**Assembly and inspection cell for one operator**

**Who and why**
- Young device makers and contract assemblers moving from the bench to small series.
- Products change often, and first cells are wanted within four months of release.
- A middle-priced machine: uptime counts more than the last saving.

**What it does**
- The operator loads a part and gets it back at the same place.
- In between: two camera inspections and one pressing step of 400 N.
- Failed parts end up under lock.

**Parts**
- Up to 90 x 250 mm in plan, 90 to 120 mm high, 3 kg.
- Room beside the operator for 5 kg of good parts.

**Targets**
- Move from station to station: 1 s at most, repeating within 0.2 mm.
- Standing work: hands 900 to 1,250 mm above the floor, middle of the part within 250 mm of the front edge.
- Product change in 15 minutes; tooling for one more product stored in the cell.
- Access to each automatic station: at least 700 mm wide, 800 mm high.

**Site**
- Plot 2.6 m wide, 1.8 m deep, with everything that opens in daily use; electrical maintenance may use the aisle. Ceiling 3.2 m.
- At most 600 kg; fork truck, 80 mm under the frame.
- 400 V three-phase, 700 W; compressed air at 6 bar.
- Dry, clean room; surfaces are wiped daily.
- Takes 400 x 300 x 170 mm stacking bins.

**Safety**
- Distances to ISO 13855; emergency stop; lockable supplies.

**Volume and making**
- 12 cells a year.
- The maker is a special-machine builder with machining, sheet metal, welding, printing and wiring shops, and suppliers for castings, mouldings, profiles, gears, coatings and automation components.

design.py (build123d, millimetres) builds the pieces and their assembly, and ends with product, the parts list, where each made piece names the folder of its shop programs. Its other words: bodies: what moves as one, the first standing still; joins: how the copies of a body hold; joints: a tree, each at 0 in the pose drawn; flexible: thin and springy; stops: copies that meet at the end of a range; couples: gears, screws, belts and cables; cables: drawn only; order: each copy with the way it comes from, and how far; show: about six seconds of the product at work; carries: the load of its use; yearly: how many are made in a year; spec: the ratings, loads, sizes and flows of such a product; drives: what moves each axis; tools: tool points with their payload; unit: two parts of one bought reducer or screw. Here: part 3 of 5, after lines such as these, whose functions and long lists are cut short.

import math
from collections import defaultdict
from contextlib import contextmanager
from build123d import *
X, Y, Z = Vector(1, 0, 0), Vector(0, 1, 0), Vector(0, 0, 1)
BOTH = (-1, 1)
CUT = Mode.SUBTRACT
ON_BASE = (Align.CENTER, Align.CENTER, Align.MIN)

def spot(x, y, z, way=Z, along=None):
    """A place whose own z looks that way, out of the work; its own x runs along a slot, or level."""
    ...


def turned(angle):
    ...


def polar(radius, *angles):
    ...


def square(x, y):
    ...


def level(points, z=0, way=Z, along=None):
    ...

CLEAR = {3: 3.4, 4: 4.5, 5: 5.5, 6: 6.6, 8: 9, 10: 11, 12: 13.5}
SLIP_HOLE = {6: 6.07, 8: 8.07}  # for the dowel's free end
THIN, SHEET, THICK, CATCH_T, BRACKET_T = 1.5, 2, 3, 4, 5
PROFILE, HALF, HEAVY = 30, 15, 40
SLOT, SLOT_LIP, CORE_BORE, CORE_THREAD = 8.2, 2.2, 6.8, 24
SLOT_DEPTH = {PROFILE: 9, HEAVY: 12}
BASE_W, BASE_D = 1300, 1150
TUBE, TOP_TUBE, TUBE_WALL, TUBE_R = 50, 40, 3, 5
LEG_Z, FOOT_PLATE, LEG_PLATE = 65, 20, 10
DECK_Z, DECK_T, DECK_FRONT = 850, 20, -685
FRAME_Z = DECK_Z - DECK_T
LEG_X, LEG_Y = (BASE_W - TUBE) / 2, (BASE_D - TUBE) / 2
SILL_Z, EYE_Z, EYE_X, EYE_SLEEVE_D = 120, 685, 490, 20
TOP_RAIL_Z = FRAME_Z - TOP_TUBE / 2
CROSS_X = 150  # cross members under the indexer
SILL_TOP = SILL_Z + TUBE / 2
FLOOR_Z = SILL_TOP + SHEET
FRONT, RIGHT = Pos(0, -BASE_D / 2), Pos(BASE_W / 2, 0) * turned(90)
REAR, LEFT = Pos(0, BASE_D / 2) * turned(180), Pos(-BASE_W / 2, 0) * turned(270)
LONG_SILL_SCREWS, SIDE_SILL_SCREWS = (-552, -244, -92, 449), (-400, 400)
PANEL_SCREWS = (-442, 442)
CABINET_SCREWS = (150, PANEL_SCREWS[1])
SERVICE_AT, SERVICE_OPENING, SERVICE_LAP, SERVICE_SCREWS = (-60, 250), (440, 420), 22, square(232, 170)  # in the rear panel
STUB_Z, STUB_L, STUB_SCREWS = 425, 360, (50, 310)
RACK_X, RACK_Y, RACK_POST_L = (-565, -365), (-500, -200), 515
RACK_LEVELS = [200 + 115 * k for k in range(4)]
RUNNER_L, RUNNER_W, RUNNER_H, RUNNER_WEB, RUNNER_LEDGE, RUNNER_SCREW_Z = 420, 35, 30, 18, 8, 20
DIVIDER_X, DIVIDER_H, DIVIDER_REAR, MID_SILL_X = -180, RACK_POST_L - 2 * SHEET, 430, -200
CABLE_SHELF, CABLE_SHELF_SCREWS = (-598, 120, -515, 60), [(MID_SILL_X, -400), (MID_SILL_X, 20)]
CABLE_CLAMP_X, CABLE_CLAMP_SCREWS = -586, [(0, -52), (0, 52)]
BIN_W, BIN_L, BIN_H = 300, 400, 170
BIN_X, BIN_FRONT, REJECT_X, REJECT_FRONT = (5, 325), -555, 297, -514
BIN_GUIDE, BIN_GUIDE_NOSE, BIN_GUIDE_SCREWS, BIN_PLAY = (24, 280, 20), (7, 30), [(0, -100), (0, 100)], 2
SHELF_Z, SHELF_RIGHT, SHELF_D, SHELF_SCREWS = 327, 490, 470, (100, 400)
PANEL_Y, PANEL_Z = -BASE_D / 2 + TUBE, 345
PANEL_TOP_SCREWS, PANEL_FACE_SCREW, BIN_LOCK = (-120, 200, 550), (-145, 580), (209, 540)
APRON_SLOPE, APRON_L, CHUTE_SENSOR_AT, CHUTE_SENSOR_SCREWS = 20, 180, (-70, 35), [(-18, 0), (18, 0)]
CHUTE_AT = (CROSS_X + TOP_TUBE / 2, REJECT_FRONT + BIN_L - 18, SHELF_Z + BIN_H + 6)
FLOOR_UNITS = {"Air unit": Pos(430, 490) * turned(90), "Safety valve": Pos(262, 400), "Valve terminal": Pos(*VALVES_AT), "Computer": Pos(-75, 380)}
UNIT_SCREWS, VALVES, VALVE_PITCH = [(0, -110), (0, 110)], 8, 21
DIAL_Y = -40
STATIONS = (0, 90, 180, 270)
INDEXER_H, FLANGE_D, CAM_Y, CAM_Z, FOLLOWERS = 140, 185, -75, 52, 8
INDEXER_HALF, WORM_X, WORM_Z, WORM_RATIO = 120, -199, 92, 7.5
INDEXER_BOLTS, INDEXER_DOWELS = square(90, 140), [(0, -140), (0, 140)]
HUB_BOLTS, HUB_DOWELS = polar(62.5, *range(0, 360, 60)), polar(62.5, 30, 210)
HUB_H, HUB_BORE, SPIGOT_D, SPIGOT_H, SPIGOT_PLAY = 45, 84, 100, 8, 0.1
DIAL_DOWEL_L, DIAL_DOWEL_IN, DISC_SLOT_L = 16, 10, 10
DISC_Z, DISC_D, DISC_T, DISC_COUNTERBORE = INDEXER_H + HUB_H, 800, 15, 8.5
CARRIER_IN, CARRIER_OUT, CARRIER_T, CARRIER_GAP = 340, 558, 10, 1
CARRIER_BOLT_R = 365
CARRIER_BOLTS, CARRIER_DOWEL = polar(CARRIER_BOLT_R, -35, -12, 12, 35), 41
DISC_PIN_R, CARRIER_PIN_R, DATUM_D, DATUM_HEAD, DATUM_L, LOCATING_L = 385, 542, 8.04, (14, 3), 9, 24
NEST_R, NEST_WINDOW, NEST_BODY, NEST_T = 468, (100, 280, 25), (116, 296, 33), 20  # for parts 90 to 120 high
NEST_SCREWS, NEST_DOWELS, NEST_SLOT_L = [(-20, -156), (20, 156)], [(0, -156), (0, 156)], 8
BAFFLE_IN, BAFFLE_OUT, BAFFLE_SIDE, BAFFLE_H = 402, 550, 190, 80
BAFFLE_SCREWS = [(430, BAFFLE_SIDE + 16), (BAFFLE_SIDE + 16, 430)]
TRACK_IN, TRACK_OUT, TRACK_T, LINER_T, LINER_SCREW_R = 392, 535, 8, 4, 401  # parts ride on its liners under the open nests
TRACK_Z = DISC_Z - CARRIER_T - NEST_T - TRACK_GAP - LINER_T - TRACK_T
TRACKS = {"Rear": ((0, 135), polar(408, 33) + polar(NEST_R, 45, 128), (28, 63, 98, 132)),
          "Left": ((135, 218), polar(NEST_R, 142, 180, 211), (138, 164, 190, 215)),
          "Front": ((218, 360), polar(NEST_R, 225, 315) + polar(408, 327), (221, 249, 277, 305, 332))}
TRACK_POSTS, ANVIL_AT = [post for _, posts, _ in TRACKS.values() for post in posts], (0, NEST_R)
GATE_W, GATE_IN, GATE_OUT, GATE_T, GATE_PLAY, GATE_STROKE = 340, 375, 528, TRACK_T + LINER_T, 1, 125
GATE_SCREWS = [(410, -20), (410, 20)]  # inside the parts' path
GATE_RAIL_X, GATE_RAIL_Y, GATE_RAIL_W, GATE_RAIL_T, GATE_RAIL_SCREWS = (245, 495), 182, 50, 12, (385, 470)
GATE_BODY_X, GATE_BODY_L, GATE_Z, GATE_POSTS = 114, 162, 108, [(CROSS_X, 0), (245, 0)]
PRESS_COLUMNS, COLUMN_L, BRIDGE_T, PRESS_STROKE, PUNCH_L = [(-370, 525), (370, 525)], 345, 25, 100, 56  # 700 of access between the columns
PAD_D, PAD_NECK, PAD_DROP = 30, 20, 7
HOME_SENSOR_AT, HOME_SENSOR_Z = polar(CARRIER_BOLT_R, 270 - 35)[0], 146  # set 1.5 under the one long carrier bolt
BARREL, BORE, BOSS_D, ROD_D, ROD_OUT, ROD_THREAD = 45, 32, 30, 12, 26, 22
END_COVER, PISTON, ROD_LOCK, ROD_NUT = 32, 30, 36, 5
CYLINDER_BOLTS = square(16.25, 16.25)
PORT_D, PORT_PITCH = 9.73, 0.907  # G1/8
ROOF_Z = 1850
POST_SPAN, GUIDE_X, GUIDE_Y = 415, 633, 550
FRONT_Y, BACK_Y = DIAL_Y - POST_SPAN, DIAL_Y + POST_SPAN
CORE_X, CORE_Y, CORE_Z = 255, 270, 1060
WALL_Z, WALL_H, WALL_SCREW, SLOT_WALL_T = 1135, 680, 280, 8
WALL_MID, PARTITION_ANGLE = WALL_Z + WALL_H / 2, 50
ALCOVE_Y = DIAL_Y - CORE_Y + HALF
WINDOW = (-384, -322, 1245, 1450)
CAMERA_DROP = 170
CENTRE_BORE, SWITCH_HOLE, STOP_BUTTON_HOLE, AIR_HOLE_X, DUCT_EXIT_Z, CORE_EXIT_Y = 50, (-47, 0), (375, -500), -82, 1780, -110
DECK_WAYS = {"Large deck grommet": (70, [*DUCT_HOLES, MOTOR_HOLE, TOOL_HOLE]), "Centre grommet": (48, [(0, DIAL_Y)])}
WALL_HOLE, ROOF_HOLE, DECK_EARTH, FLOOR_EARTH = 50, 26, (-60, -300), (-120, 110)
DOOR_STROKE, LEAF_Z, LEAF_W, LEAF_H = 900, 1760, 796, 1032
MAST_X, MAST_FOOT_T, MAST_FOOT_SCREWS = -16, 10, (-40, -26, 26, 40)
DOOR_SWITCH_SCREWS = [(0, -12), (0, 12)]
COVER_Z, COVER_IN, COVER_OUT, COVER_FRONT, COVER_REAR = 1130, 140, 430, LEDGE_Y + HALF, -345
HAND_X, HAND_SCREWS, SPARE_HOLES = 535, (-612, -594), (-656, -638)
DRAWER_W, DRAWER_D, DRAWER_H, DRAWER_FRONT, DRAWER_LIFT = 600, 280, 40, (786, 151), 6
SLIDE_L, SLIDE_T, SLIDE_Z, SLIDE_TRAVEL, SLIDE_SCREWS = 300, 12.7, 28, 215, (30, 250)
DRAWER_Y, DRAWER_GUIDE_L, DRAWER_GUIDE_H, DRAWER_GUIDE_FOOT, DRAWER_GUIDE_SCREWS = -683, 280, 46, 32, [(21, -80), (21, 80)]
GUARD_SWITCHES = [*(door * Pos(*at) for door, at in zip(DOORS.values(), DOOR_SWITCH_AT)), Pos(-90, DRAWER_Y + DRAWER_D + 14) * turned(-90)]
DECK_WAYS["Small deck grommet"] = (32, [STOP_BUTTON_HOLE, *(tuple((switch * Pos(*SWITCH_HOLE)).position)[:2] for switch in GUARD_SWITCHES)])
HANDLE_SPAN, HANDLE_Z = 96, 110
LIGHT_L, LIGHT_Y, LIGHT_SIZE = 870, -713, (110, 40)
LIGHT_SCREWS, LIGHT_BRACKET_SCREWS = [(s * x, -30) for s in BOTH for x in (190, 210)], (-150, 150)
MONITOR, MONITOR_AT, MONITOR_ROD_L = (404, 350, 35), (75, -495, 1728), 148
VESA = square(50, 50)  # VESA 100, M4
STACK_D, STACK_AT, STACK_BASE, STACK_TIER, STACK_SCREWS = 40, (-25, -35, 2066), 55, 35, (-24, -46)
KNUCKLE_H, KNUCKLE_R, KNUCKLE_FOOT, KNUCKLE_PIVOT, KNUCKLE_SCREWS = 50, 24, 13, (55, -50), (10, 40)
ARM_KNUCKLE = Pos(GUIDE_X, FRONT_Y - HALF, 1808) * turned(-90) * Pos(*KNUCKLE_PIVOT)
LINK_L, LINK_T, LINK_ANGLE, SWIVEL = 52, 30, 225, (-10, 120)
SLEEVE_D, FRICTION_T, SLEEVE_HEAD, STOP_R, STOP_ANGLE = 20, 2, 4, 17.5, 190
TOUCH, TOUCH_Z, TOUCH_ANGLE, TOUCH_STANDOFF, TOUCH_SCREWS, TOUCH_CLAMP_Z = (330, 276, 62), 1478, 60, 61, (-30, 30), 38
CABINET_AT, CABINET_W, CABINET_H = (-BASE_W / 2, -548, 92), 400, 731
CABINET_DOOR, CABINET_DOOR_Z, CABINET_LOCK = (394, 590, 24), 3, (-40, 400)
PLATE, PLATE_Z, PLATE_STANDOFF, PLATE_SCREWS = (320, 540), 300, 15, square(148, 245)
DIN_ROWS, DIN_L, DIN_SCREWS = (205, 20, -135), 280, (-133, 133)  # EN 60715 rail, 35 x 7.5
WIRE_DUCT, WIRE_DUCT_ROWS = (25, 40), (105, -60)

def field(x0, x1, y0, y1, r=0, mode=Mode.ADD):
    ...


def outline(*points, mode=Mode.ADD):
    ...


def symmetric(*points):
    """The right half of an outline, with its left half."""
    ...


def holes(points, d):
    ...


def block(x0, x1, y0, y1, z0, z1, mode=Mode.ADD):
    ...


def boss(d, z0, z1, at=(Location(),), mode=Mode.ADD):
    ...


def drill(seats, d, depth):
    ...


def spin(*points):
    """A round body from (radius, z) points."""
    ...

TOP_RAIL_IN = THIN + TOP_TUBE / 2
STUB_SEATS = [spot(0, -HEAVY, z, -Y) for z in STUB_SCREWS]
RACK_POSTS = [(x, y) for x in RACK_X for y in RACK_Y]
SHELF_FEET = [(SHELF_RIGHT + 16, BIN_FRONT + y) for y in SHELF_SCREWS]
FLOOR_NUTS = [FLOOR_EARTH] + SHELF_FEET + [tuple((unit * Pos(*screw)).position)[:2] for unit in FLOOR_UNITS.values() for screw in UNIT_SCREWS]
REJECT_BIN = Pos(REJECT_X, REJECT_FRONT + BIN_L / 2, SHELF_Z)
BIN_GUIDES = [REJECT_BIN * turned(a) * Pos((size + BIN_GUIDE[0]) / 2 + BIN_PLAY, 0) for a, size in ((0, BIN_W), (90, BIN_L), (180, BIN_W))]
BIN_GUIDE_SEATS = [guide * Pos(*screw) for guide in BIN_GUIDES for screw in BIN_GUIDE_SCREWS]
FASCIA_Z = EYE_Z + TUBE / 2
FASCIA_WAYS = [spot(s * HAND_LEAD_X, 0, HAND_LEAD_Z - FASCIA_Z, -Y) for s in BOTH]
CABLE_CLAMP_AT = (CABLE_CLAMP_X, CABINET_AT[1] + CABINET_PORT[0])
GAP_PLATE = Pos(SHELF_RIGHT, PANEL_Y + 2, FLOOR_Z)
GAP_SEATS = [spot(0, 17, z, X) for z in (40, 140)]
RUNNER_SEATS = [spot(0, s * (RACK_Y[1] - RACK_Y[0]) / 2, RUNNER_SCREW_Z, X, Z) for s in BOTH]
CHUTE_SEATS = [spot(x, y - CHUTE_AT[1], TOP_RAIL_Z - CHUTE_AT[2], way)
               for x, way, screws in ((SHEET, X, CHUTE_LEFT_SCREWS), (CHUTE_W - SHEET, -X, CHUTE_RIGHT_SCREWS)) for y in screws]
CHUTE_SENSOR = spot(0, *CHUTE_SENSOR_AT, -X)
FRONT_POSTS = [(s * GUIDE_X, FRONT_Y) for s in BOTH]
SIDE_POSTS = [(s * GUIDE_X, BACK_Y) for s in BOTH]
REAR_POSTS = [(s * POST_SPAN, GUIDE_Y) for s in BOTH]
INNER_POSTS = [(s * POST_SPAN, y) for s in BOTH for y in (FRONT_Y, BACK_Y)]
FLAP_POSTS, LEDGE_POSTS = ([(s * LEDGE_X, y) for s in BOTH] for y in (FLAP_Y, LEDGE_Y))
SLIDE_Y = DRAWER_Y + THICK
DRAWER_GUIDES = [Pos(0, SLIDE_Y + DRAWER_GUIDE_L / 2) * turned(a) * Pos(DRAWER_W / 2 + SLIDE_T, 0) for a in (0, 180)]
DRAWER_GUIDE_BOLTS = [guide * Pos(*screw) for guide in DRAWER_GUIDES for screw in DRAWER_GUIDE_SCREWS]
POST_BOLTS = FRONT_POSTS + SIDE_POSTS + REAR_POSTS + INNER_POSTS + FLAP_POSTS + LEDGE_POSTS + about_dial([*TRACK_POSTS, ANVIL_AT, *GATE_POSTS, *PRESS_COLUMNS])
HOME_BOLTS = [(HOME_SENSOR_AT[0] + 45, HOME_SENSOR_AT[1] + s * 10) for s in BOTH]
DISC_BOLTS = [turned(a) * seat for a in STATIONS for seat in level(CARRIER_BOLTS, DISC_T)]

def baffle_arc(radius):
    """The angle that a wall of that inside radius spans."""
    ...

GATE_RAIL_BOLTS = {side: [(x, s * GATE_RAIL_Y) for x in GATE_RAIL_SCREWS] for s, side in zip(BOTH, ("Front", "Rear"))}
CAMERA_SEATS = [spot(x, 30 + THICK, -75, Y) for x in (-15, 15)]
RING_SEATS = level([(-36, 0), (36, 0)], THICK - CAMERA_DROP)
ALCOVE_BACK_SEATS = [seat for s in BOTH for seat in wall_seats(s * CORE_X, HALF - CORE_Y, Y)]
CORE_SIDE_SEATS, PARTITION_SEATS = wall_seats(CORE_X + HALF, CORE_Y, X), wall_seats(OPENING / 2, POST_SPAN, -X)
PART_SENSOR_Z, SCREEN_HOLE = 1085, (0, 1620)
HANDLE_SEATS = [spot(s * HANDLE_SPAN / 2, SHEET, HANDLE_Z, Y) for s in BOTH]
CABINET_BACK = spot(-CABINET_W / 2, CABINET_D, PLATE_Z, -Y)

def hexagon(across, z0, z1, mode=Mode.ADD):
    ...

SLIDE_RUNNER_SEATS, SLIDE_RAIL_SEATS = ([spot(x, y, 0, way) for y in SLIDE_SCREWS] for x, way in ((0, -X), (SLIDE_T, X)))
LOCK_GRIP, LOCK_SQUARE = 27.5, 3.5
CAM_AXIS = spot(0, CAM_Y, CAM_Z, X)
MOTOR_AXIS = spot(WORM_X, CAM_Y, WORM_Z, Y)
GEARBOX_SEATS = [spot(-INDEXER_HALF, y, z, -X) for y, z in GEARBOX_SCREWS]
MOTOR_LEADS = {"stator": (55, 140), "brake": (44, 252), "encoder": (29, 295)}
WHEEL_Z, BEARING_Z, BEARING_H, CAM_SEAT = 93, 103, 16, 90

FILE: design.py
def make_indexer_housing():
    half = INDEXER_HALF
    with BuildPart() as housing:
        with BuildSketch():
            RectangleRounded(2 * half, 2 * half + 6, 4)
        extrude(amount=100)
        with BuildSketch():
            RectangleRounded(2 * half - 20, 310, 12)
            holes(INDEXER_BOLTS, CLEAR[10])
            holes(INDEXER_DOWELS[:1], 8)
            with Locations(INDEXER_DOWELS[1]):
                SlotOverall(11, 8.04, rotation=90, mode=CUT)
        extrude(amount=16)
        boss(225, 0, 126)
        block(-CAM_SEAT, CAM_SEAT, -110, 108, 10, WHEEL_Z - 2, CUT)
        for d, z0, z1 in ((188, WHEEL_Z - 2, BEARING_Z), (200, BEARING_Z, BEARING_Z + BEARING_H), (180, BEARING_Z, 126)):
            boss(d, z0, z1, mode=CUT)
        boss(80, 0, INDEXER_H - 2)
        boss(CENTRE_BORE, 0, INDEXER_H, mode=CUT)
        boss(47, -half, half, [CAM_AXIS], CUT)
        drill(GEARBOX_SEATS, 6, 16)
    return housing.part


def make_output_flange():
    with BuildPart() as flange:
        spin((41, WHEEL_Z), (88, WHEEL_Z), (88, BEARING_Z - 1), (82, BEARING_Z - 1), (82, BEARING_Z), (75, BEARING_Z), (75, 128), (FLANGE_D / 2, 128), (FLANGE_D / 2, INDEXER_H), (41, INDEXER_H))
        drill([spot(0, 0, INDEXER_H)], SPIGOT_D, SPIGOT_H + 1)
        drill(level(HUB_BOLTS, INDEXER_H), 8, 18)
        drill(level(HUB_DOWELS, INDEXER_H), SLIP_HOLE[8], 18)
        drill(level(polar(-CAM_Y, *range(0, 360, 360 // FOLLOWERS)), WHEEL_Z, -Z), 10, 8)
    return flange.part


def make_cam_follower():
    with BuildPart() as follower:
        boss(22, -14, 0)
        boss(10, 0, 8)
    return follower.part


def make_barrel_cam():
    with BuildPart() as cam:  # drawn at the root of its rib
        boss(53, -60, 60, [CAM_AXIS])
        boss(26, -CAM_SEAT, CAM_SEAT, [CAM_AXIS])
        boss(20, WORM_X - 35, INDEXER_HALF + 10, [CAM_AXIS])
        block(WORM_X - 25, WORM_X + 25, CAM_Y - 3, CAM_Y + 3, CAM_Z, CAM_Z + 12.5)  # key to DIN 6885
    return cam.part


def make_worm_gearbox():
    with BuildPart() as case:
        block(WORM_X - 36, WORM_X + 36, CAM_Y - 50, CAM_Y + 50, CAM_Z - 48, WORM_Z + 30)
        fillet(case.edges().filter_by(Axis.X), 14)
        boss(62, WORM_X, -INDEXER_HALF, [CAM_AXIS])
        block(-INDEXER_HALF - 8, -INDEXER_HALF, CAM_Y - 42, CAM_Y + 42, CAM_Z - 42, CAM_Z + 42)
        boss(105, 50, 70, [MOTOR_AXIS])
        boss(30.1, WORM_X - 36, -INDEXER_HALF, [CAM_AXIS], CUT)
        boss(68, WORM_X - 11.1, WORM_X + 11.1, [CAM_AXIS], CUT)
        boss(26, -25.1, 25.1, [MOTOR_AXIS], CUT)
        boss(15.1, -42, 70, [MOTOR_AXIS], CUT)
        boss(CLEAR[6], 0, 8, GEARBOX_SEATS, CUT)
    return case.part


def make_worm_wheel():
    with BuildPart() as wheel:
        boss(30, WORM_X - 39, WORM_X + 39, [CAM_AXIS])
        boss(66, WORM_X - 11, WORM_X + 11, [CAM_AXIS])
        with Locations(CAM_AXIS * Pos(0, 0, WORM_X)):
            Torus(WORM_Z - CAM_Z, 10.4, mode=CUT)
        boss(20, WORM_X - 39, WORM_X + 39, [CAM_AXIS], CUT)
        block(WORM_X - 39, WORM_X + 39, CAM_Y - 3, CAM_Y + 3, CAM_Z, CAM_Z + 12.8, CUT)
    return wheel.part


def make_motor_case():
    """IEC frame 71, along z from the worm."""
    with BuildPart() as case:
        boss(122, 70, 230)
        with Locations((0, 0, 150)), PolarLocations(64, 16):
            Box(10, 3, 130)
        boss(136, 222, 330)
        block(55, 105, -40, 40, 100, 180)
        boss(110, 82, 218, mode=CUT)
        boss(130, 230, 327, mode=CUT)
        boss(15.1, 70, 230, mode=CUT)
        boss(12, 40, 105, [spot(0, 0, z, X) for _, z in MOTOR_LEADS.values()], CUT)
    return case.part


def make_motor_rotor():
    with BuildPart() as rotor:
        boss(15, -40, 310)
        boss(20, -25, 25)
        boss(64, 110, 190)
    return rotor.part


# ======== Pneumatics
def cylinder_length(stroke, lock):
    return 2 * END_COVER + PISTON + stroke + lock


def cylinder_ports(stroke, lock):
    """Rod side, cap side, and the rod lock's pilot if there is one."""
    return [spot(-BARREL / 2, 0, z, -X) for z in (lock + 14, cylinder_length(stroke, lock) - 14, lock / 2) if z]


def make_air_cylinder(stroke, lock=0):
    """From its front face, rod downward."""
    length, head = cylinder_length(stroke, lock), END_COVER + lock
    with BuildPart() as barrel:
        with BuildSketch():
            RectangleRounded(BARREL, BARREL, 5)
        extrude(amount=length)
        with Locations((0, 0, head)), PolarLocations(BARREL / 2, 4):
            Box(7, 14, length - head - END_COVER, align=ON_BASE, mode=CUT)
        boss(BOSS_D, -18, 0)
        boss(BORE, head, length - END_COVER, mode=CUT)
        boss(ROD_D + 0.1, -18, head, mode=CUT)
        drill(level(CYLINDER_BOLTS, 0, -Z) + level(CYLINDER_BOLTS, length), 6, 16)
        drill(cylinder_ports(stroke, lock), PORT_D, 8)
    return barrel.part


def make_piston_rod(stroke, lock=0):
    top = cylinder_length(stroke, lock) - END_COVER
    with BuildPart() as rod:
        boss(BORE - 0.1, top - PISTON, top)
        boss(ROD_D, -ROD_OUT, top)
        boss(10, -ROD_OUT - ROD_THREAD, 0)
    return rod.part


TUBE_SOCKET = spot(18, 0, 12, X)


def make_air_fitting(needle=True, tube=True):
    with BuildPart() as fitting:
        boss(PORT_D, -6, 0)
        hexagon(14, 0, 5)
        boss(14, 5, 20)
        if needle:
            boss(9, 20, 28)
        if tube:
            boss(10, -18, 0, [TUBE_SOCKET])
    return fitting.part


def make_double_flow_control():
    with BuildPart() as fitting:
        add(make_air_fitting())
        boss(9, -32, -18, [TUBE_SOCKET])
    return fitting.part


GATE_BORES = [spot(GATE_BODY_X, s * 19, GATE_Z + 15, X) for s in BOTH]
GATE_PORTS, GATE_THROTTLE_L = [spot(GATE_BODY_X + x, 32, GATE_Z + 15, Y) for x in (15, GATE_BODY_L - 12)], 24


def make_gate_flow_control():
    with BuildPart() as fitting:
        boss(5, -3.5, 0)
        hexagon(10, 0, 4)
        boss(10, 4, GATE_THROTTLE_L)
        boss(7, 0, 13, [spot(0, 0, 12, Y)])
    return fitting.part


def make_gate_cylinder():
    with BuildPart() as body:
        block(GATE_BODY_X, GATE_BODY_X + GATE_BODY_L, -32, 32, GATE_Z, GATE_Z + 30)
        boss(16, 7, 22 + GATE_STROKE, GATE_BORES, CUT)
        boss(10.1, 7, GATE_BODY_L, GATE_BORES, CUT)
        drill(GATE_PORTS, 5, 4.5)
        with Locations(*level(GATE_POSTS, GATE_Z + 30)):
            CounterBoreHole(CLEAR[8] / 2, 7, 9, 30)
    return body.part

def make_gate_rods():
    plate = GATE_SCREWS[0][0]
    with BuildPart() as rods:
        boss(15.9, 7 + GATE_STROKE, 22 + GATE_STROKE, GATE_BORES)
        boss(10, 7 + GATE_STROKE, plate - GATE_BODY_X, GATE_BORES)
        block(plate - 6, plate + 6, -31, 31, GATE_Z + 2, TRACK_Z)
        drill(level(GATE_SCREWS, TRACK_Z), 6, 15)
    return rods.part


def unit_foot(width):
    block(-width / 2, width / 2, -120, 120, 0, THICK)
    drill(level(UNIT_SCREWS, THICK), CLEAR[5], THICK)


def make_air_unit():
    with BuildPart() as unit:
        unit_foot(60)
        block(-30, -25, -90, 90, 0, 180)
        block(-25, 25, -90, 90, 125, 180)
        boss(12, 0, 30, [spot(0, -90, 152, -Y)])  # the plant's hose plugs in here, through the side panel
        boss(42, 30, 125, level([(0, -20)]))
        boss(34, 180, 225, level([(0, y) for y in (-65, -20, 30)]))
        boss(40, 0, 18, [spot(25, -20, 152, X)])
    return unit.part


def make_safety_valve():
    with BuildPart() as unit:
        unit_foot(60)
        block(-25, 25, -60, 65, 0, 90)
        boss(30, 90, 150, level([(0, -35)]))  # silencer
    return unit.part


def make_valve_terminal():
    with BuildPart() as unit:
        unit_foot(100)
        block(-50, 50, -90, 90, 0, 35)
        with Locations((0, 0, 35)), GridLocations(0, VALVE_PITCH, 1, VALVES):
            Box(90, VALVE_PITCH - 3, 40, align=ON_BASE)
    return unit.part


# ======== Electrical units
def make_computer():
    with BuildPart() as unit:
        unit_foot(180)
        block(-90, 90, -95, 95, 0, 65)
        with Locations((0, 0, 65)), GridLocations(21, 0, 9, 1):
            Box(4, 190, 15, align=ON_BASE)
    return unit.part


def make_camera():
    with BuildPart() as camera:
        block(-30, 30, -30, 30, -120, -40)
        fillet(camera.edges().filter_by(Axis.Z), 5)
        boss(30, -CAMERA_DROP - 5, -120)
        boss(4, -THICK - 9, 0, CAMERA_SEATS, CUT)
    return camera.part


def make_ring_light():
    with BuildPart() as ring:
        spin((20, 0), (48, 0), (48, -22), (42, -22), (20, -10))
        drill(level([(seat.position.X, 0) for seat in RING_SEATS]), 4, 9)
    return ring.part


def make_barrel_sensor():
    with BuildPart() as sensor:
        boss(12, -25, 19)
        boss(9, -35, -25)
    return sensor.part


def make_chute_sensor():
    """It looks through the chute's wall, across the bin's rim"""
    with BuildPart() as sensor:
        with BuildSketch():
            RectangleRounded(48, 24, 3)
        extrude(amount=25)
        boss(4, 0, 10, level(CHUTE_SENSOR_SCREWS), CUT)
    return sensor.part


HAND_BOX, HAND_SEATS = (80, 50, 32), level([(0, y - sum(HAND_SCREWS) / 2) for y in HAND_SCREWS], -14, -Z)


def make_hand_button():
    """Drawn from its top. The deck and the shroud leave a pocket for the fingers only"""
    half, back, height = HAND_BOX[0] / 2, HAND_BOX[1] / 2, HAND_BOX[2]
    with BuildPart() as button:
        block(-half, half, -back - 10, back, -height - 18, 0)
        block(3 - half, half - 3, -back - 10, 8 - back, -height - 15, 0, CUT)
        block(-half, half, 10 - back, back, -height - 18, -height, CUT)
        boss(36, 0, 3, [spot(0, 8 - back, -24, -Y)])
        drill(HAND_SEATS, CLEAR[5], height)
        boss(11, 0, height, HAND_SEATS, CUT)
    return button.part


def make_door_switch():
    with BuildPart() as switch:
        block(-12, 12, -20, 20, 0, 12)
        block(6, 12, -20, 20, 0, 30)
        drill(level(DOOR_SWITCH_SCREWS, 12), CLEAR[5], 12)
    return switch.part


def make_rubber_edge():
    with BuildPart() as edge:
        with BuildSketch(Plane.YZ):
            outline(*symmetric((5, -9), (9, -4), (9, 0), (SLOT / 2, 0), (SLOT / 2, SLOT_LIP), (7, SLOT_LIP), (7, 2 * SLOT_LIP)))
        extrude(amount=LEAF_W / 2, both=True)
    return edge.part


def make_light_bar():
    half, height = LIGHT_SIZE[0] / 2, LIGHT_SIZE[1]
    with BuildPart() as lamp:
        with BuildSketch(Plane.YZ):
            outline(*symmetric((half - 10, -height), (half, 12 - height), (half, -4), (half - 4, 0)))
            field(-22, -6, -6, 0, mode=CUT)
        extrude(amount=LIGHT_L / 2, both=True)
        boss(14, 0, 16, [spot(LIGHT_L / 2, -32, -20, X)])
        block(LIGHT_L / 2 - 33, LIGHT_L / 2 - 21, -half - 2, 0, -24, -8)  # switch
        drill(level(LIGHT_SCREWS), 5, 10)
    return lamp.part


def make_pane(width, height):
    with BuildPart() as pane:
        block(-width / 2, width / 2, -height / 2, height / 2, -3, -1)
    return pane.part


MONITOR_PANE, TOUCH_PANE = (376, 318), (180, 104)


def screen_case(size, pane, corner):
    with BuildPart() as case:
        with BuildSketch():
            RectangleRounded(*size[:2], corner)
        extrude(amount=size[2])
        chamfer(case.edges().group_by(Axis.Z)[0], corner - 1)
        block(-pane[0] / 2 - THIN, pane[0] / 2 + THIN, -pane[1] / 2 - THIN, pane[1] / 2 + THIN, size[2] - 3, size[2], CUT)
    return case.part


def make_monitor():
    with BuildPart() as monitor:
        add(screen_case(MONITOR, MONITOR_PANE, 5))
        drill(level(VESA, 0, -Z), 4, 10)
    return monitor.part


def make_touch_panel():
    with BuildPart() as panel:
        add(screen_case(TOUCH, TOUCH_PANE, 14))
        boss(26, 0, 18, level([(-135, 55)], TOUCH[2]))
        boss(22, 0, 5, level([(-135, 0), (-135, -50), (130, -60)], TOUCH[2]))
        boss(22, 0, 55, level([(-120, 105)], 0, -Z))
        drill(level([(x, TOUCH_CLAMP_Z) for x in TOUCH_SCREWS], 0, -Z), 5, 11)
    return panel.part


def make_stack_base():
    with BuildPart() as base:
        boss(STACK_D, 0, STACK_BASE)
        boss(12, -14, 0)
        boss(7, -28, 0)
    return base.part


def make_stack_tier(height=STACK_TIER):
    with BuildPart() as tier:
        boss(STACK_D, 0, height)
    return tier.part


def make_stop_base():
    with BuildPart() as base:
        spin((0, -22), (11, -22), (11, 0), (24, 0), (24, 8), (11, 52), (0, 52))
    return base.part


def make_stop_button():
    with BuildPart() as head:
        boss(50, 52, 94)
        fillet(head.edges().filter_by(GeomType.CIRCLE), 8)
    return head.part


def make_isolator():
    """Drawn without the covered terminals behind the wall"""
    with BuildPart() as switch:
        block(-40, 40, -50, 50, 0, 30)
        block(-7, 7, -28, 28, 30, 44)
        boss(22, -16, 0)
    return switch.part


def make_supply_plug():
    with BuildPart() as plug:
        hexagon(30, 0, 6)
        boss(22, -12, 28)
        boss(18, 10, 28, mode=CUT)
        boss(2.4, 10, 22, level(polar(5.5, *range(0, 360, 72))))
    return plug.part


def make_din_rail():
    with BuildPart() as hat:
        with BuildSketch(Plane.YZ):
            outline(*symmetric((13.5, 0), (13.5, 6.5), (17.5, 6.5), (17.5, 7.5), (12.5, 7.5), (12.5, 1)))
        extrude(amount=DIN_L / 2, both=True)
        drill(level([(x, 0) for x in DIN_SCREWS], 1), CLEAR[5], 1)
    return hat.part


def make_wire_duct():
    """Drawn without its lid"""
    half, height = WIRE_DUCT[0] / 2, WIRE_DUCT[1]
    with BuildPart() as duct:
        block(-DIN_L / 2, DIN_L / 2, -half, half, 0, height)
        block(-DIN_L / 2, DIN_L / 2, THIN - half, half - THIN, SHEET, height, CUT)
        with Locations((0, 0, 8)), GridLocations(20, 0, 13, 1):
            Box(8, 2 * half, height, align=ON_BASE, mode=CUT)
        drill(level([(x, 0) for x in DIN_SCREWS], SHEET), CLEAR[5], SHEET)
    return duct.part


def make_din_unit(width, height, depth):
    """A control unit that clips on the rail, with a row of terminals above and below."""
    with BuildPart() as unit:
        with BuildSketch(Plane.YZ):
            outline(*symmetric((17.5, 7.5), (17.5, 6.5), (16.9, 6.5), (17.6, 4), (height / 2, 4), (height / 2, depth - 15), (height / 2 - 14, depth - 15), (height / 2 - 14, depth)))
        extrude(amount=width / 2, both=True)
    return unit.part


# ======== The order of building: each call places copies and notes their step
places, bodies, joins, order = defaultdict(list), defaultdict(list, frame=[]), [], []
bench = [(order, "frame")]
LOCKED = ", thread lock"


def xyz(v):
    return [round(c, 4) + 0.0 for c in v]


def way_of(place, way=Z):
    return (place * Pos(way)).position - place.position


def copy_of(name, place, body=None):
    body = body or bench[-1][1]
    if body != "frame" and " screw " in name:  # every screw on something that moves goes in with thread lock
        name += LOCKED
    places[name].append(place)
    copy = f"{name}-{len(places[name])}"
    if body != "frame":
        bodies[body].append(copy)
    return copy


def step(copies, way=Z, travel=100, **more):
    steps = bench[-1][0]
    move = more if "path" in more else {"from": xyz(way), "travel": travel, **more}
    steps.append({"put": copies, **(move if steps else {})})
    return copies


def put(name, *at, way=Z, travel=100, body=None, **more):
    return step([copy_of(name, place, body) for place in at], way, travel, **more)


def join(how, copies, others):
    joins.extend([a, b, how] for a in copies for b in others)


def insert(name, seats, grip=0, travel=None):
    """Screws, nuts and pins, each along its own axis; grip is the thickness on the seat."""
    travel = travel or (int(name.rpartition("x")[2]) + 5 if name[-1].isdigit() and "x" in name else 40)
    ways = defaultdict(list)
    for seat in seats:
        ways[tuple(xyz(way_of(seat)))].append(seat * Pos(0, 0, grip))
    return [copy for way, at in ways.items() for copy in put(name, *at, way=way, travel=travel)]


def slot_nuts(seats):
    """Each is dropped into the slot and turned a quarter."""
    for seat in seats:
        put("Hammer nut", seat, way=way_of(seat), travel=12, turn={"at": xyz(seat.position), "axis": xyz(way_of(seat)), "angle": 90})


def press_nuts(sheet, seats, behind=SHEET):
    join("press", insert("Press nut", [seat * spot(0, 0, -behind, -Z) for seat in seats], travel=5), sheet)


def rivet_nuts(tube, seats, d=5):
    join("crimp", insert(f"Rivet nut M{d}", seats, travel=15), [tube])


def on(place, seats):
    return [place * seat for seat in seats]


def mount(name, place, seats, grip, screw="Button screw M5x10", **way):
    """Screws a piece to the slots of profiles."""
    seats = on(place, seats)
    slot_nuts(seats)
    copies = put(name, place, **({"way": way_of(seats[0]), "travel": 40} | way))
    insert(screw, seats, grip)
    return copies


@contextmanager
def aside(group, way=Z, travel=100, body="frame", **more):
    bench.append(([], body))
    yield
    bench[-2][0].append({"group": group, "steps": bench.pop()[0]})
    step(["@" + group], way, travel, **more)


M5, M5_12, M5_16, M5_LONG, M5_25 = (f"Button screw M5x{length}" for length in (10, 12, 16, 20, 25))
FRAME_BOLT = "Cap screw M8x40"
DIAL = Pos(0, DIAL_Y, DECK_Z)
WALLS = Pos(0, DIAL_Y, WALL_MID)
# The eyes are for lashing; the cell is lifted by fork, under its sills.
EYES = [spot(s * EYE_X, -BASE_D / 2, EYE_Z, -Y) for s in BOTH]
REAR_EYES = [spot(s * EYE_X, BASE_D / 2, TOP_RAIL_Z, Y) for s in BOTH]
DIVIDER_FEET = level([(MID_SILL_X, y) for y in SIDE_SILL_SCREWS], SILL_TOP)
PANEL_TOPS = [spot(x, -LEG_Y, EYE_Z - TUBE / 2, -Z) for x in PANEL_TOP_SCREWS]
HANDED = (WALLS, WALLS * Rot(0, 180, 0))
PART_SENSOR, HOME_SENSOR = spot(0, ALCOVE_Y, PART_SENSOR_Z, -Y), DIAL * Pos(*HOME_SENSOR_AT, HOME_SENSOR_Z)
COVERS = Pos(0, COVER_FRONT, COVER_Z)
CABINET = Pos(*CABINET_AT)
PLATE_FACE = CABINET * CABINET_BACK * Pos(0, 0, PLATE_STANDOFF + SHEET)
PRESS = DIAL * Pos(*ANVIL_AT, COLUMN_L + BRIDGE_T) * turned(90)
MAST = Pos(MAST_X, 0, ROOF_Z + MAST_FOOT_T)
LINK = Pos(ARM_KNUCKLE.position) * Pos(0, 0, KNUCKLE_H + FRICTION_T) * turned(LINK_ANGLE)
TUBE_TOP = (LINK * Pos(LINK_L, 0, LINK_T)).position
TOUCH_AXIS = Pos(TUBE_TOP.X, TUBE_TOP.Y, TOUCH_Z) * turned(TOUCH_ANGLE)
TOUCH_BACK = TOUCH_AXIS * spot(-TOUCH_STANDOFF, 0, 0, -X)
STACK = Pos(GUIDE_X, FRONT_Y - HALF, STACK_AT[2])
EARTH = {"base": spot(-CROSS_X, -300, FRAME_Z - TOP_TUBE, -Z), "floor": spot(*FLOOR_EARTH, FLOOR_Z), "deck": spot(*DECK_EARTH, FRAME_Z, -Z),
         "cabinet": CABINET * spot(-70, 250, 0), "door": CABINET * spot(-340, SHEET - CABINET_DOOR[2] - 1, 130, Y)}
LOCKS = {"bin lock": spot(BIN_LOCK[0], PANEL_Y, BIN_LOCK[1], -Y, -Z), "cabinet lock": CABINET * spot(CABINET_LOCK[0], -CABINET_DOOR[2] - 1, CABINET_LOCK[1], -Y)}


def weld_base():
    """TIG fillet welds all round."""
    corners = [(-LEG_X, -LEG_Y), (LEG_X, -LEG_Y), (LEG_X, LEG_Y), (-LEG_X, LEG_Y)]
    legs, sills, rails = [], [], []
    for k, side in enumerate((FRONT, RIGHT, REAR, LEFT)):
        legs += put(("Front leg", "Right front leg", "Rear leg", "Rear leg")[k], Pos(*corners[k], LEG_Z + FOOT_PLATE) * turned(180 * (side is LEFT)), way=way_of(side, -X))
        join("weld", put("Foot plate", Pos(*corners[k], LEG_Z), way=-Z, travel=30) + put("Leg cap", Pos(*corners[k], FRAME_Z - LEG_PLATE)), legs[-1:])
        sills += put(("Long sill", "Side sill", "Long sill", "Cabinet sill")[k], side * Pos(0, TUBE / 2, SILL_Z), way=way_of(side, -Y))
        rails += put(("Long top rail", "Side top rail", "Rear top rail", "Side top rail")[k], side * Pos(0, TOP_RAIL_IN, TOP_RAIL_Z), way=way_of(side, -Y))
    for k in range(4):
        join("weld", [sills[k], rails[k]], [legs[k], legs[(k + 1) % 4]])
    join("weld", put("Eye rail", FRONT * Pos(0, TUBE / 2, EYE_Z), way=-Y), legs[:2])
    join("weld", insert("Eye sleeve", EYES, travel=60), ["Eye rail-1"])
    join("weld", insert("Eye sleeve", REAR_EYES, travel=60), rails[2:3])
    join("weld", put("Side sill", Pos(MID_SILL_X, 0, SILL_Z) * turned(90), travel=800), sills[::2])
    join("weld", put("Cross member", *(Pos(s * CROSS_X, 0, TOP_RAIL_Z) * turned(90) for s in BOTH)), rails[::2])
    join("weld", insert("Earth stud", [EARTH["base"]]), ["Cross member-1"])
    for k, side in enumerate((FRONT, RIGHT, REAR, LEFT)):
        cabinet = CABINET_SCREWS * (side is LEFT)
        rivet_nuts(sills[k], on(side, [spot(x, TUBE / 2, SILL_TOP) for x in (LONG_SILL_SCREWS, SIDE_SILL_SCREWS)[k % 2]] + [spot(x, 0, SILL_Z, -Y) for x in cabinet]))
        rivet_nuts(rails[k], on(side, [spot(x, THIN, TOP_RAIL_Z, -Y) for x in PANEL_SCREWS + cabinet[:1]]))
    chute = [Pos(*CHUTE_AT) * seat * Pos(0, 0, -SHEET) for seat in CHUTE_SEATS]
    for tube, seats in (("Cross member-2", chute[:2]), (rails[1], chute[2:]), ("Side sill-2", DIVIDER_FEET), ("Eye rail-1", PANEL_TOPS)):
        rivet_nuts(tube, seats)
    for s, leg in zip(BOTH, legs):
        rivet_nuts(leg, [spot(s * LEG_X, -BASE_D / 2, STUB_Z + z, -Y) for z in STUB_SCREWS], 6)
    for k, (x, y) in enumerate(corners):
        with aside(f"foot {k + 1}", -Z, 70):
            put("Levelling foot", Pos(x, y))
            put("Nut M16", Pos(x, y, LEG_Z - 14.8))
    for s in BOTH:
        stub = Pos(s * LEG_X, -BASE_D / 2 - HEAVY, STUB_Z)
        profile = put("Stub profile", stub, way=-Y)
        insert("Cap screw M6x80", on(stub, STUB_SEATS), -SLOT_DEPTH[HEAVY])
        join("press", insert("Large end cap", [stub * Pos(0, 0, STUB_L)]), profile)


def fit_lock(lock, catch, body="frame"):
    seat = LOCKS[lock]
    behind = seat * Rot(180, 0, 0)
    step([copy_of("Lock body", seat, body), copy_of("Lock plug", seat, lock)], way_of(seat), 40)
    put("Lock nut", behind * Pos(0, 0, THIN if body == "frame" else SHEET), way=way_of(behind), travel=35, body=body)
    put(catch, behind * Pos(0, 0, LOCK_GRIP), way=way_of(behind), travel=20, body=lock)
    put(M5_12, behind * Pos(0, 0, LOCK_GRIP + CATCH_T), way=way_of(behind), travel=20, body=lock)


def fit_out_base():
    rack_y = sum(RACK_Y) / 2
    with aside("floor", path=[[0, 0, 25], [0, 1300, 0]]):
        press_nuts(put("Floor", Pos(0, 0, FLOOR_Z - SHEET)), level(FLOOR_NUTS, FLOOR_Z))
        insert("Earth screw", [EARTH["floor"]])
        put("Rack post", *level(RACK_POSTS, FLOOR_Z))
        insert("Button screw M8x20", level(RACK_POSTS, FLOOR_Z - SHEET, -Z))
        for x, angle in ((RACK_X[0], 0), (RACK_X[1], 180), (RACK_X[1], 0)):
            for z in RACK_LEVELS:
                mount("Rack runner", Pos(x, rack_y, z) * turned(angle) * Pos(HALF, 0), RUNNER_SEATS, RUNNER_WEB, M5_25 + LOCKED, way=-Y, travel=450)
        for name, unit in FLOOR_UNITS.items():
            put(name, unit * Pos(0, 0, FLOOR_Z))
            insert(M5, on(unit, level(UNIT_SCREWS, FLOOR_Z)), THICK)
    insert(M5_16, level([(x, -LEG_Y) for x in LONG_SILL_SCREWS], FLOOR_Z))
    with aside("divider", Y, 1200):
        runners = [Pos(DIVIDER_X, rack_y, z) * turned(180) for z in RACK_LEVELS]
        seats, face = [seat for runner in runners for seat in on(runner, RUNNER_SEATS)], [spot(PANEL_FACE_SCREW[0], PANEL_Y + THIN, PANEL_FACE_SCREW[1], -Y)]
        press_nuts(put("Divider", Pos(DIVIDER_X, 0, FLOOR_Z)), seats + face + level(CABLE_SHELF_SCREWS, FLOOR_Z + RACK_POST_L))
        put("Rack runner", *runners, way=-X)
        insert(M5_25 + LOCKED, seats, RUNNER_WEB)
    insert(M5_16, DIVIDER_FEET, 2 * SHEET)
    top = FLOOR_Z + RACK_POST_L + SHEET
    with aside("cable shelf", path=[[0, 0, 10], [0, 1300, 0]]):
        clamp = Pos(*CABLE_CLAMP_AT, top)
        press_nuts(put("Cable shelf", Pos(0, 0, top - SHEET)), on(clamp, level(CABLE_CLAMP_SCREWS)))
        put("Cable clamp", clamp)  # closed only once the cables are laid
        insert(M5, on(clamp, level(CABLE_CLAMP_SCREWS)), SHEET)
    insert("Button screw M8x20", level(RACK_POSTS, top))
    insert(M5, level(CABLE_SHELF_SCREWS, top))
    seats = [spot(DIVIDER_X, BIN_FRONT + y, SHELF_Z - 22, -X) for y in SHELF_SCREWS]
    with aside("shelf", -Y, 600):
        shelf = put("Shelf", Pos(0, BIN_FRONT, SHELF_Z))
        press_nuts(shelf, seats, 2 * SHEET)
        press_nuts(shelf, BIN_GUIDE_SEATS)
        press_nuts(shelf, on(GAP_PLATE, GAP_SEATS))
        put("Bin guide", *BIN_GUIDES)
        insert(M5_25 + LOCKED, BIN_GUIDE_SEATS, BIN_GUIDE[2])
    insert(M5, level(SHELF_FEET, FLOOR_Z + SHEET) + seats)
    put("Gap plate", GAP_PLATE, way=-Y, travel=200)
    insert(M5, on(GAP_PLATE, GAP_SEATS), SHEET)
    join("rests", put("Bin", REJECT_BIN, way=-Y, travel=600), shelf)
    with aside("front panel", -Y, 200):
        put("Front panel", Pos(0, PANEL_Y, PANEL_Z))
        fit_lock("bin lock", "Bin catch")
    insert(M5_16, PANEL_TOPS, THIN)
    insert(M5, face, THIN)
    join("rests", put("Bin", *(Pos(x, BIN_FRONT + BIN_L / 2, FLOOR_Z) for x in BIN_X), path=[[0, 0, 4], [0, -550, 0]]), ["Floor-1"])
    service = REAR * spot(SERVICE_AT[0], 0, FLOOR_Z + SERVICE_AT[1], -Y)
    for name, side, feet in (("Right panel", RIGHT, SIDE_SILL_SCREWS), ("Left panel", LEFT, SIDE_SILL_SCREWS), ("Rear panel", REAR, LONG_SILL_SCREWS)):
        foot = FLOOR_Z if side is REAR else SILL_TOP
        if side is REAR:
            with aside("rear panel", Y):
                press_nuts(put(name, side * Pos(0, 0, foot)), on(service, level(SERVICE_SCREWS)), THIN)
        else:
            put(name, side * Pos(0, 0, foot), way=way_of(side, -Y))
        tops = PANEL_SCREWS[:1] if side is LEFT else PANEL_SCREWS
        put(M5_16, *on(side, [spot(x, TUBE / 2, foot + THIN) for x in feet]), path=[[0, 0, 580], xyz(way_of(side, Y) * 30), [0, 0, 300]])
        insert(M5_16, on(side, [spot(x, 0, TOP_RAIL_Z, -Y) for x in tops]))
    fascia = FRONT * Pos(0, 0, FASCIA_Z)
    put("Fascia", fascia, way=-Y)
    insert(M5_16, on(FRONT, [spot(x, 0, TOP_RAIL_Z, -Y) for x in PANEL_SCREWS]))
    insert("Fascia grommet", on(fascia, FASCIA_WAYS))
    insert("Service cover", [service])
    insert(M5, on(service, level(SERVICE_SCREWS)), THIN)
    insert("Eye bolt", EYES + REAR_EYES)
    chute = Pos(*CHUTE_AT)
    put("Chute", chute, travel=400)
    insert(M5_16 + LOCKED, on(chute, CHUTE_SEATS))
    put("Chute sensor", chute * CHUTE_SENSOR, path=[[-10, 0, 0], [0, 0, 200], [-60, 0, 0], [0, 0, 300]])
    insert("Button screw M4x10", on(chute * CHUTE_SENSOR, level(CHUTE_SENSOR_SCREWS, 0, -Z)), SHEET)


def fit_deck():
    def outward(points):
        return [Pos(x, y, DECK_Z) * turned(0 if x > 0 else 180) for x, y in points]

    with aside("deck"):
        put("Deck", Pos(0, 0, FRAME_Z))
        for name, (_, points) in DECK_WAYS.items():
            insert(name, level(points, FRAME_Z, -Z))
        insert("Earth screw", [EARTH["deck"]])
        put("Front post", *outward(FRONT_POSTS))
        put("Guide post", *outward(SIDE_POSTS), *(seat * turned(90) for seat in level(REAR_POSTS, DECK_Z)))
        put("Inner post", *(place * turned(180) for place in outward(INNER_POSTS)))
        put("Flap post", *level(FLAP_POSTS, DECK_Z))
        put("Ledge post", *level(LEDGE_POSTS, DECK_Z), travel=200)
        for name, points in (("Track post", TRACK_POSTS), ("Anvil post", [ANVIL_AT]), ("Gate post", GATE_POSTS), ("Press column", PRESS_COLUMNS)):
            put(name, *on(DIAL, level(points)))
        insert("Countersunk screw M8x40" + LOCKED, level(POST_BOLTS, FRAME_Z, -Z))
        buttons = level([(s * HAND_X, sum(HAND_SCREWS) / 2) for s in BOTH], FRAME_Z)
        put("Hand button", *buttons, way=-Z)
        insert(M5_25 + LOCKED, [seat for button in buttons for seat in on(button, HAND_SEATS)])
    insert("Cap screw M10x35", level(square(LEG_X, LEG_Y), DECK_Z))
    for switch in on(Pos(0, 0, DECK_Z), GUARD_SWITCHES):
        put("Door switch", switch)
        insert(M5_LONG, on(switch, level(DOOR_SWITCH_SCREWS)), 12)


def fit_drawer():
    drawer, deck = Pos(0, DRAWER_Y, DECK_Z + DRAWER_LIFT), Pos(0, 0, DECK_Z)
    with aside("drawer", -Y, 340, body="drawer"):
        put("Drawer", drawer)
        insert("Handle", [drawer * spot(0, 0, HANDLE_Z, -Y)])
        insert(M5, on(drawer, HANDLE_SEATS))
        for angle, guide in zip((0, 180), DRAWER_GUIDES):
            slide = deck * Pos(0, SLIDE_Y, SLIDE_Z) * Rot(0, angle, 0) * Pos(DRAWER_W / 2, 0)
            out = way_of(slide, X)
            step([copy_of("Slide rail", slide, "frame"), copy_of("Slide runner", slide)], out)
            insert("Button screw M4x8", on(slide, SLIDE_RUNNER_SEATS), SHEET)
            put("Drawer guide", deck * guide, way=out, body="frame")
            put("Button screw M4x8" + LOCKED, *on(slide * Pos(THICK, 0), SLIDE_RAIL_SEATS), way=out, body="frame")
    insert(M5_12, on(deck, DRAWER_GUIDE_BOLTS), THICK)


def fit_indexer():
    ends = [DIAL * CAM_AXIS, DIAL * CAM_AXIS * Rot(180, 0, 0)]
    motor = DIAL * MOTOR_AXIS
    with aside("indexer", travel=1300):
        step([copy_of("Indexer housing", DIAL), copy_of("Output flange", DIAL, "dial"), copy_of("Barrel cam", DIAL, "cam"),
              copy_of("Output bearing outer ring", DIAL * Pos(0, 0, BEARING_Z)), copy_of("Output bearing inner ring", DIAL * Pos(0, 0, BEARING_Z), "dial"),
              copy_of("Output seal", DIAL * Pos(0, 0, BEARING_Z + BEARING_H + 1)),
              *(copy_of("Cam follower", DIAL * Pos(x, y, WHEEL_Z), "dial") for x, y in polar(-CAM_Y, *range(0, 360, 360 // FOLLOWERS))),
              *(copy_of(name, end * Pos(0, 0, CAM_SEAT + z), body) for end in ends
                for name, z, body in (("Cam bearing cup", 0, None), ("Cam bearing cone", 0, "cam"), ("Cam locknut", 15, "cam"), ("Cam seal", 23, None)))])
        step([copy_of("Worm gearbox", DIAL), copy_of("Worm wheel", DIAL, "cam"), copy_of("Motor case", motor), copy_of("Motor rotor", motor, "rotor"),
              *(copy_of(name, motor * Pos(0, 0, z)) for name, z in (("Motor stator", 110), ("Motor brake", 230), ("Motor encoder", 275)))], -X, 130)
        for s, seats in zip(BOTH, (GEARBOX_SEATS[::2], GEARBOX_SEATS[1::2])):
            put("Hexagon bolt M6x20" + LOCKED, *on(DIAL * Pos(-8, 0), seats), path=[[-22, 0, 0], [0, 0, s * 150]])
    join("press", insert("Dowel 8x30", on(DIAL, level(INDEXER_DOWELS, -14))), ["Deck-1"])
    insert("Cap screw M10x35", on(DIAL, level(INDEXER_BOLTS)), 16)
    with aside("home sensor"):
        put("Sensor bracket", DIAL * Pos(*HOME_SENSOR_AT))
        fit_sensor("Home sensor", HOME_SENSOR, THICK)
    insert(M5, on(DIAL, level(HOME_BOLTS)), THICK)


def fit_sensor(name, seat, wall):
    insert(name, [seat])
    insert("Sensor nut", [seat, seat * Pos(0, 0, -wall) * Rot(180, 0, 0)])


def fit_track():
    with aside("gate cylinder"):
        step([copy_of("Gate cylinder", DIAL), copy_of("Gate rods", DIAL, "gate")])
        insert("Gate flow control", on(DIAL, GATE_PORTS))
    insert(FRAME_BOLT, on(DIAL, level(GATE_POSTS, GATE_Z)), 21)
    under = DIAL * Pos(0, 0, TRACK_Z)
    for side, (_, posts, liner_screws) in TRACKS.items():
        if bolts := GATE_RAIL_BOLTS.get(side):
            with aside(side.lower() + " track", travel=1200):
                put(side + " track", under)
                put("Gate rail", under * Pos(0, bolts[0][1], -GATE_RAIL_T), way=-Z)
                insert("Countersunk screw M6x20" + LOCKED, on(under, level(bolts)), TRACK_T)
        else:
            put(side + " track", under, travel=1200)
        insert("Countersunk screw M8x25", on(under, level(posts)), TRACK_T)
        put(side + " liner", under * Pos(0, 0, TRACK_T), travel=1200)
        insert(M5 + LOCKED, on(under, level(polar(LINER_SCREW_R, *liner_screws))), TRACK_T + LINER_T)
    put("Gate", under, body="gate")
    put("Countersunk screw M6x20", *on(under, level(GATE_SCREWS, GATE_T)), body="gate")

def fit_dial():
    hub, disc = DIAL * Pos(0, 0, INDEXER_H), DIAL * Pos(0, 0, DISC_Z)
    dowel = f"Dowel 8x{DIAL_DOWEL_L}"
    with aside("hub", body="dial"):
        ring = put("Hub", hub)
        join("press", insert(dowel, on(hub, [spot(*HUB_DOWELS[0], HUB_H), spot(*HUB_DOWELS[1], 0, -Z)]), -DIAL_DOWEL_IN), ring)
    quarters = [disc * turned(a) for a in STATIONS]
    nests = [quarter * Pos(NEST_R, 0) for quarter in quarters]
    with aside("dial", travel=1200, body="dial"):
        plate, carriers = put("Dial disc", disc), []
        for k, (quarter, nest) in enumerate(zip(quarters, nests), 1):
            with aside(f"carrier {k}", -Z, body="dial"):
                carriers += put("Carrier", quarter * Pos(0, 0, -CARRIER_T))
                pins = insert(dowel, on(quarter, level(polar(CARRIER_BOLT_R, CARRIER_DOWEL))), -DIAL_DOWEL_IN) + insert("Dowel 6x10", on(nest, level(NEST_DOWELS)), -CARRIER_T)
                join("press", pins + insert("Datum pin", [quarter * Pos(CARRIER_PIN_R, 0)]), carriers[-1:])
        join("press", insert("Locating pin", [quarter * Pos(DISC_PIN_R, 0, DISC_T) for quarter in quarters]), plate)
        flag = 3 * len(CARRIER_BOLTS)
        insert("Cap screw M8x16", on(disc, DISC_BOLTS[:flag] + DISC_BOLTS[flag + 1:]), -DISC_COUNTERBORE)
        insert("Cap screw M8x25", [disc * DISC_BOLTS[flag]], -DISC_COUNTERBORE)
        put("Nest", *nests)
        insert("Nest screw", [seat for nest in nests for seat in on(nest, level(NEST_SCREWS))])
        for k, quarter in enumerate(quarters, 1):
            feet = on(quarter, level(BAFFLE_SCREWS, 0, -Z))
            with aside(f"baffle {k}", body="dial"):
                box = put("Baffle", quarter)
                press_nuts(box, feet)
                for name, radius in (("Inner baffle wall", BAFFLE_IN), ("Outer baffle wall", BAFFLE_OUT - SHEET)):
                    join("weld", put(name, quarter * turned(45 - baffle_arc(radius) / 2)), box)
            insert(M5_16, feet, CARRIER_T)
    put("Cap screw M8x65", *on(disc, level(HUB_BOLTS, DISC_T - DISC_COUNTERBORE)), body="dial")


def fit_press():
    with aside("press"):
        step([copy_of("Press cylinder", PRESS), copy_of("Press rod", PRESS, "ram")])
        insert("Flow control", on(PRESS, cylinder_ports(PRESS_STROKE, 0)))
        put("Press bridge", DIAL * Pos(*ANVIL_AT, COLUMN_L), way=-Z)
        insert("Cap screw M6x35", on(PRESS, level(CYLINDER_BOLTS, 0, -Z)), BRIDGE_T)
        put("Rod nut", PRESS * Pos(0, 0, -ROD_OUT - PAD_DROP), way=-Z, body="ram")
        put("Press pad", PRESS * Pos(0, 0, -ROD_OUT - PAD_DROP - PUNCH_L), way=-Z, body="ram")
    insert(FRAME_BOLT, on(DIAL, level(PRESS_COLUMNS, COLUMN_L)), BRIDGE_T)


def frame_bolts(seats):
    insert(FRAME_BOLT, seats, -SLOT_DEPTH[PROFILE])


def wall_in_core():
    slot_nuts(on(WALLS, ALCOVE_BACK_SEATS))
    alcove = put("Alcove wall", WALLS, way=Y, travel=200)
    for name, place in zip(("Right core wall", "Left core wall"), HANDED):
        slot_nuts(on(place, CORE_SIDE_SEATS))
        put(name, WALLS, way=way_of(place, X))
    insert(M5, on(WALLS, ALCOVE_BACK_SEATS), 2 * SHEET)
    insert("Wall grommet", [spot(SCREEN_HOLE[0], ALCOVE_Y, SCREEN_HOLE[1], -Y), *(spot(s * (CORE_X + HALF + SHEET), DIAL_Y + CORE_EXIT_Y, DUCT_EXIT_Z, X * s) for s in BOTH)])
    fit_sensor("Part sensor", PART_SENSOR, SHEET)
    join("glue", insert("Window", [spot(sum(WINDOW[:2]) / 2, ALCOVE_Y + SHEET, sum(WINDOW[2:]) / 2, Y)]), alcove)
    mount("Rear core wall", WALLS * spot(0, CORE_Y + HALF, 0, Y), level(square(CORE_X, WALL_SCREW), along=Y), SHEET)
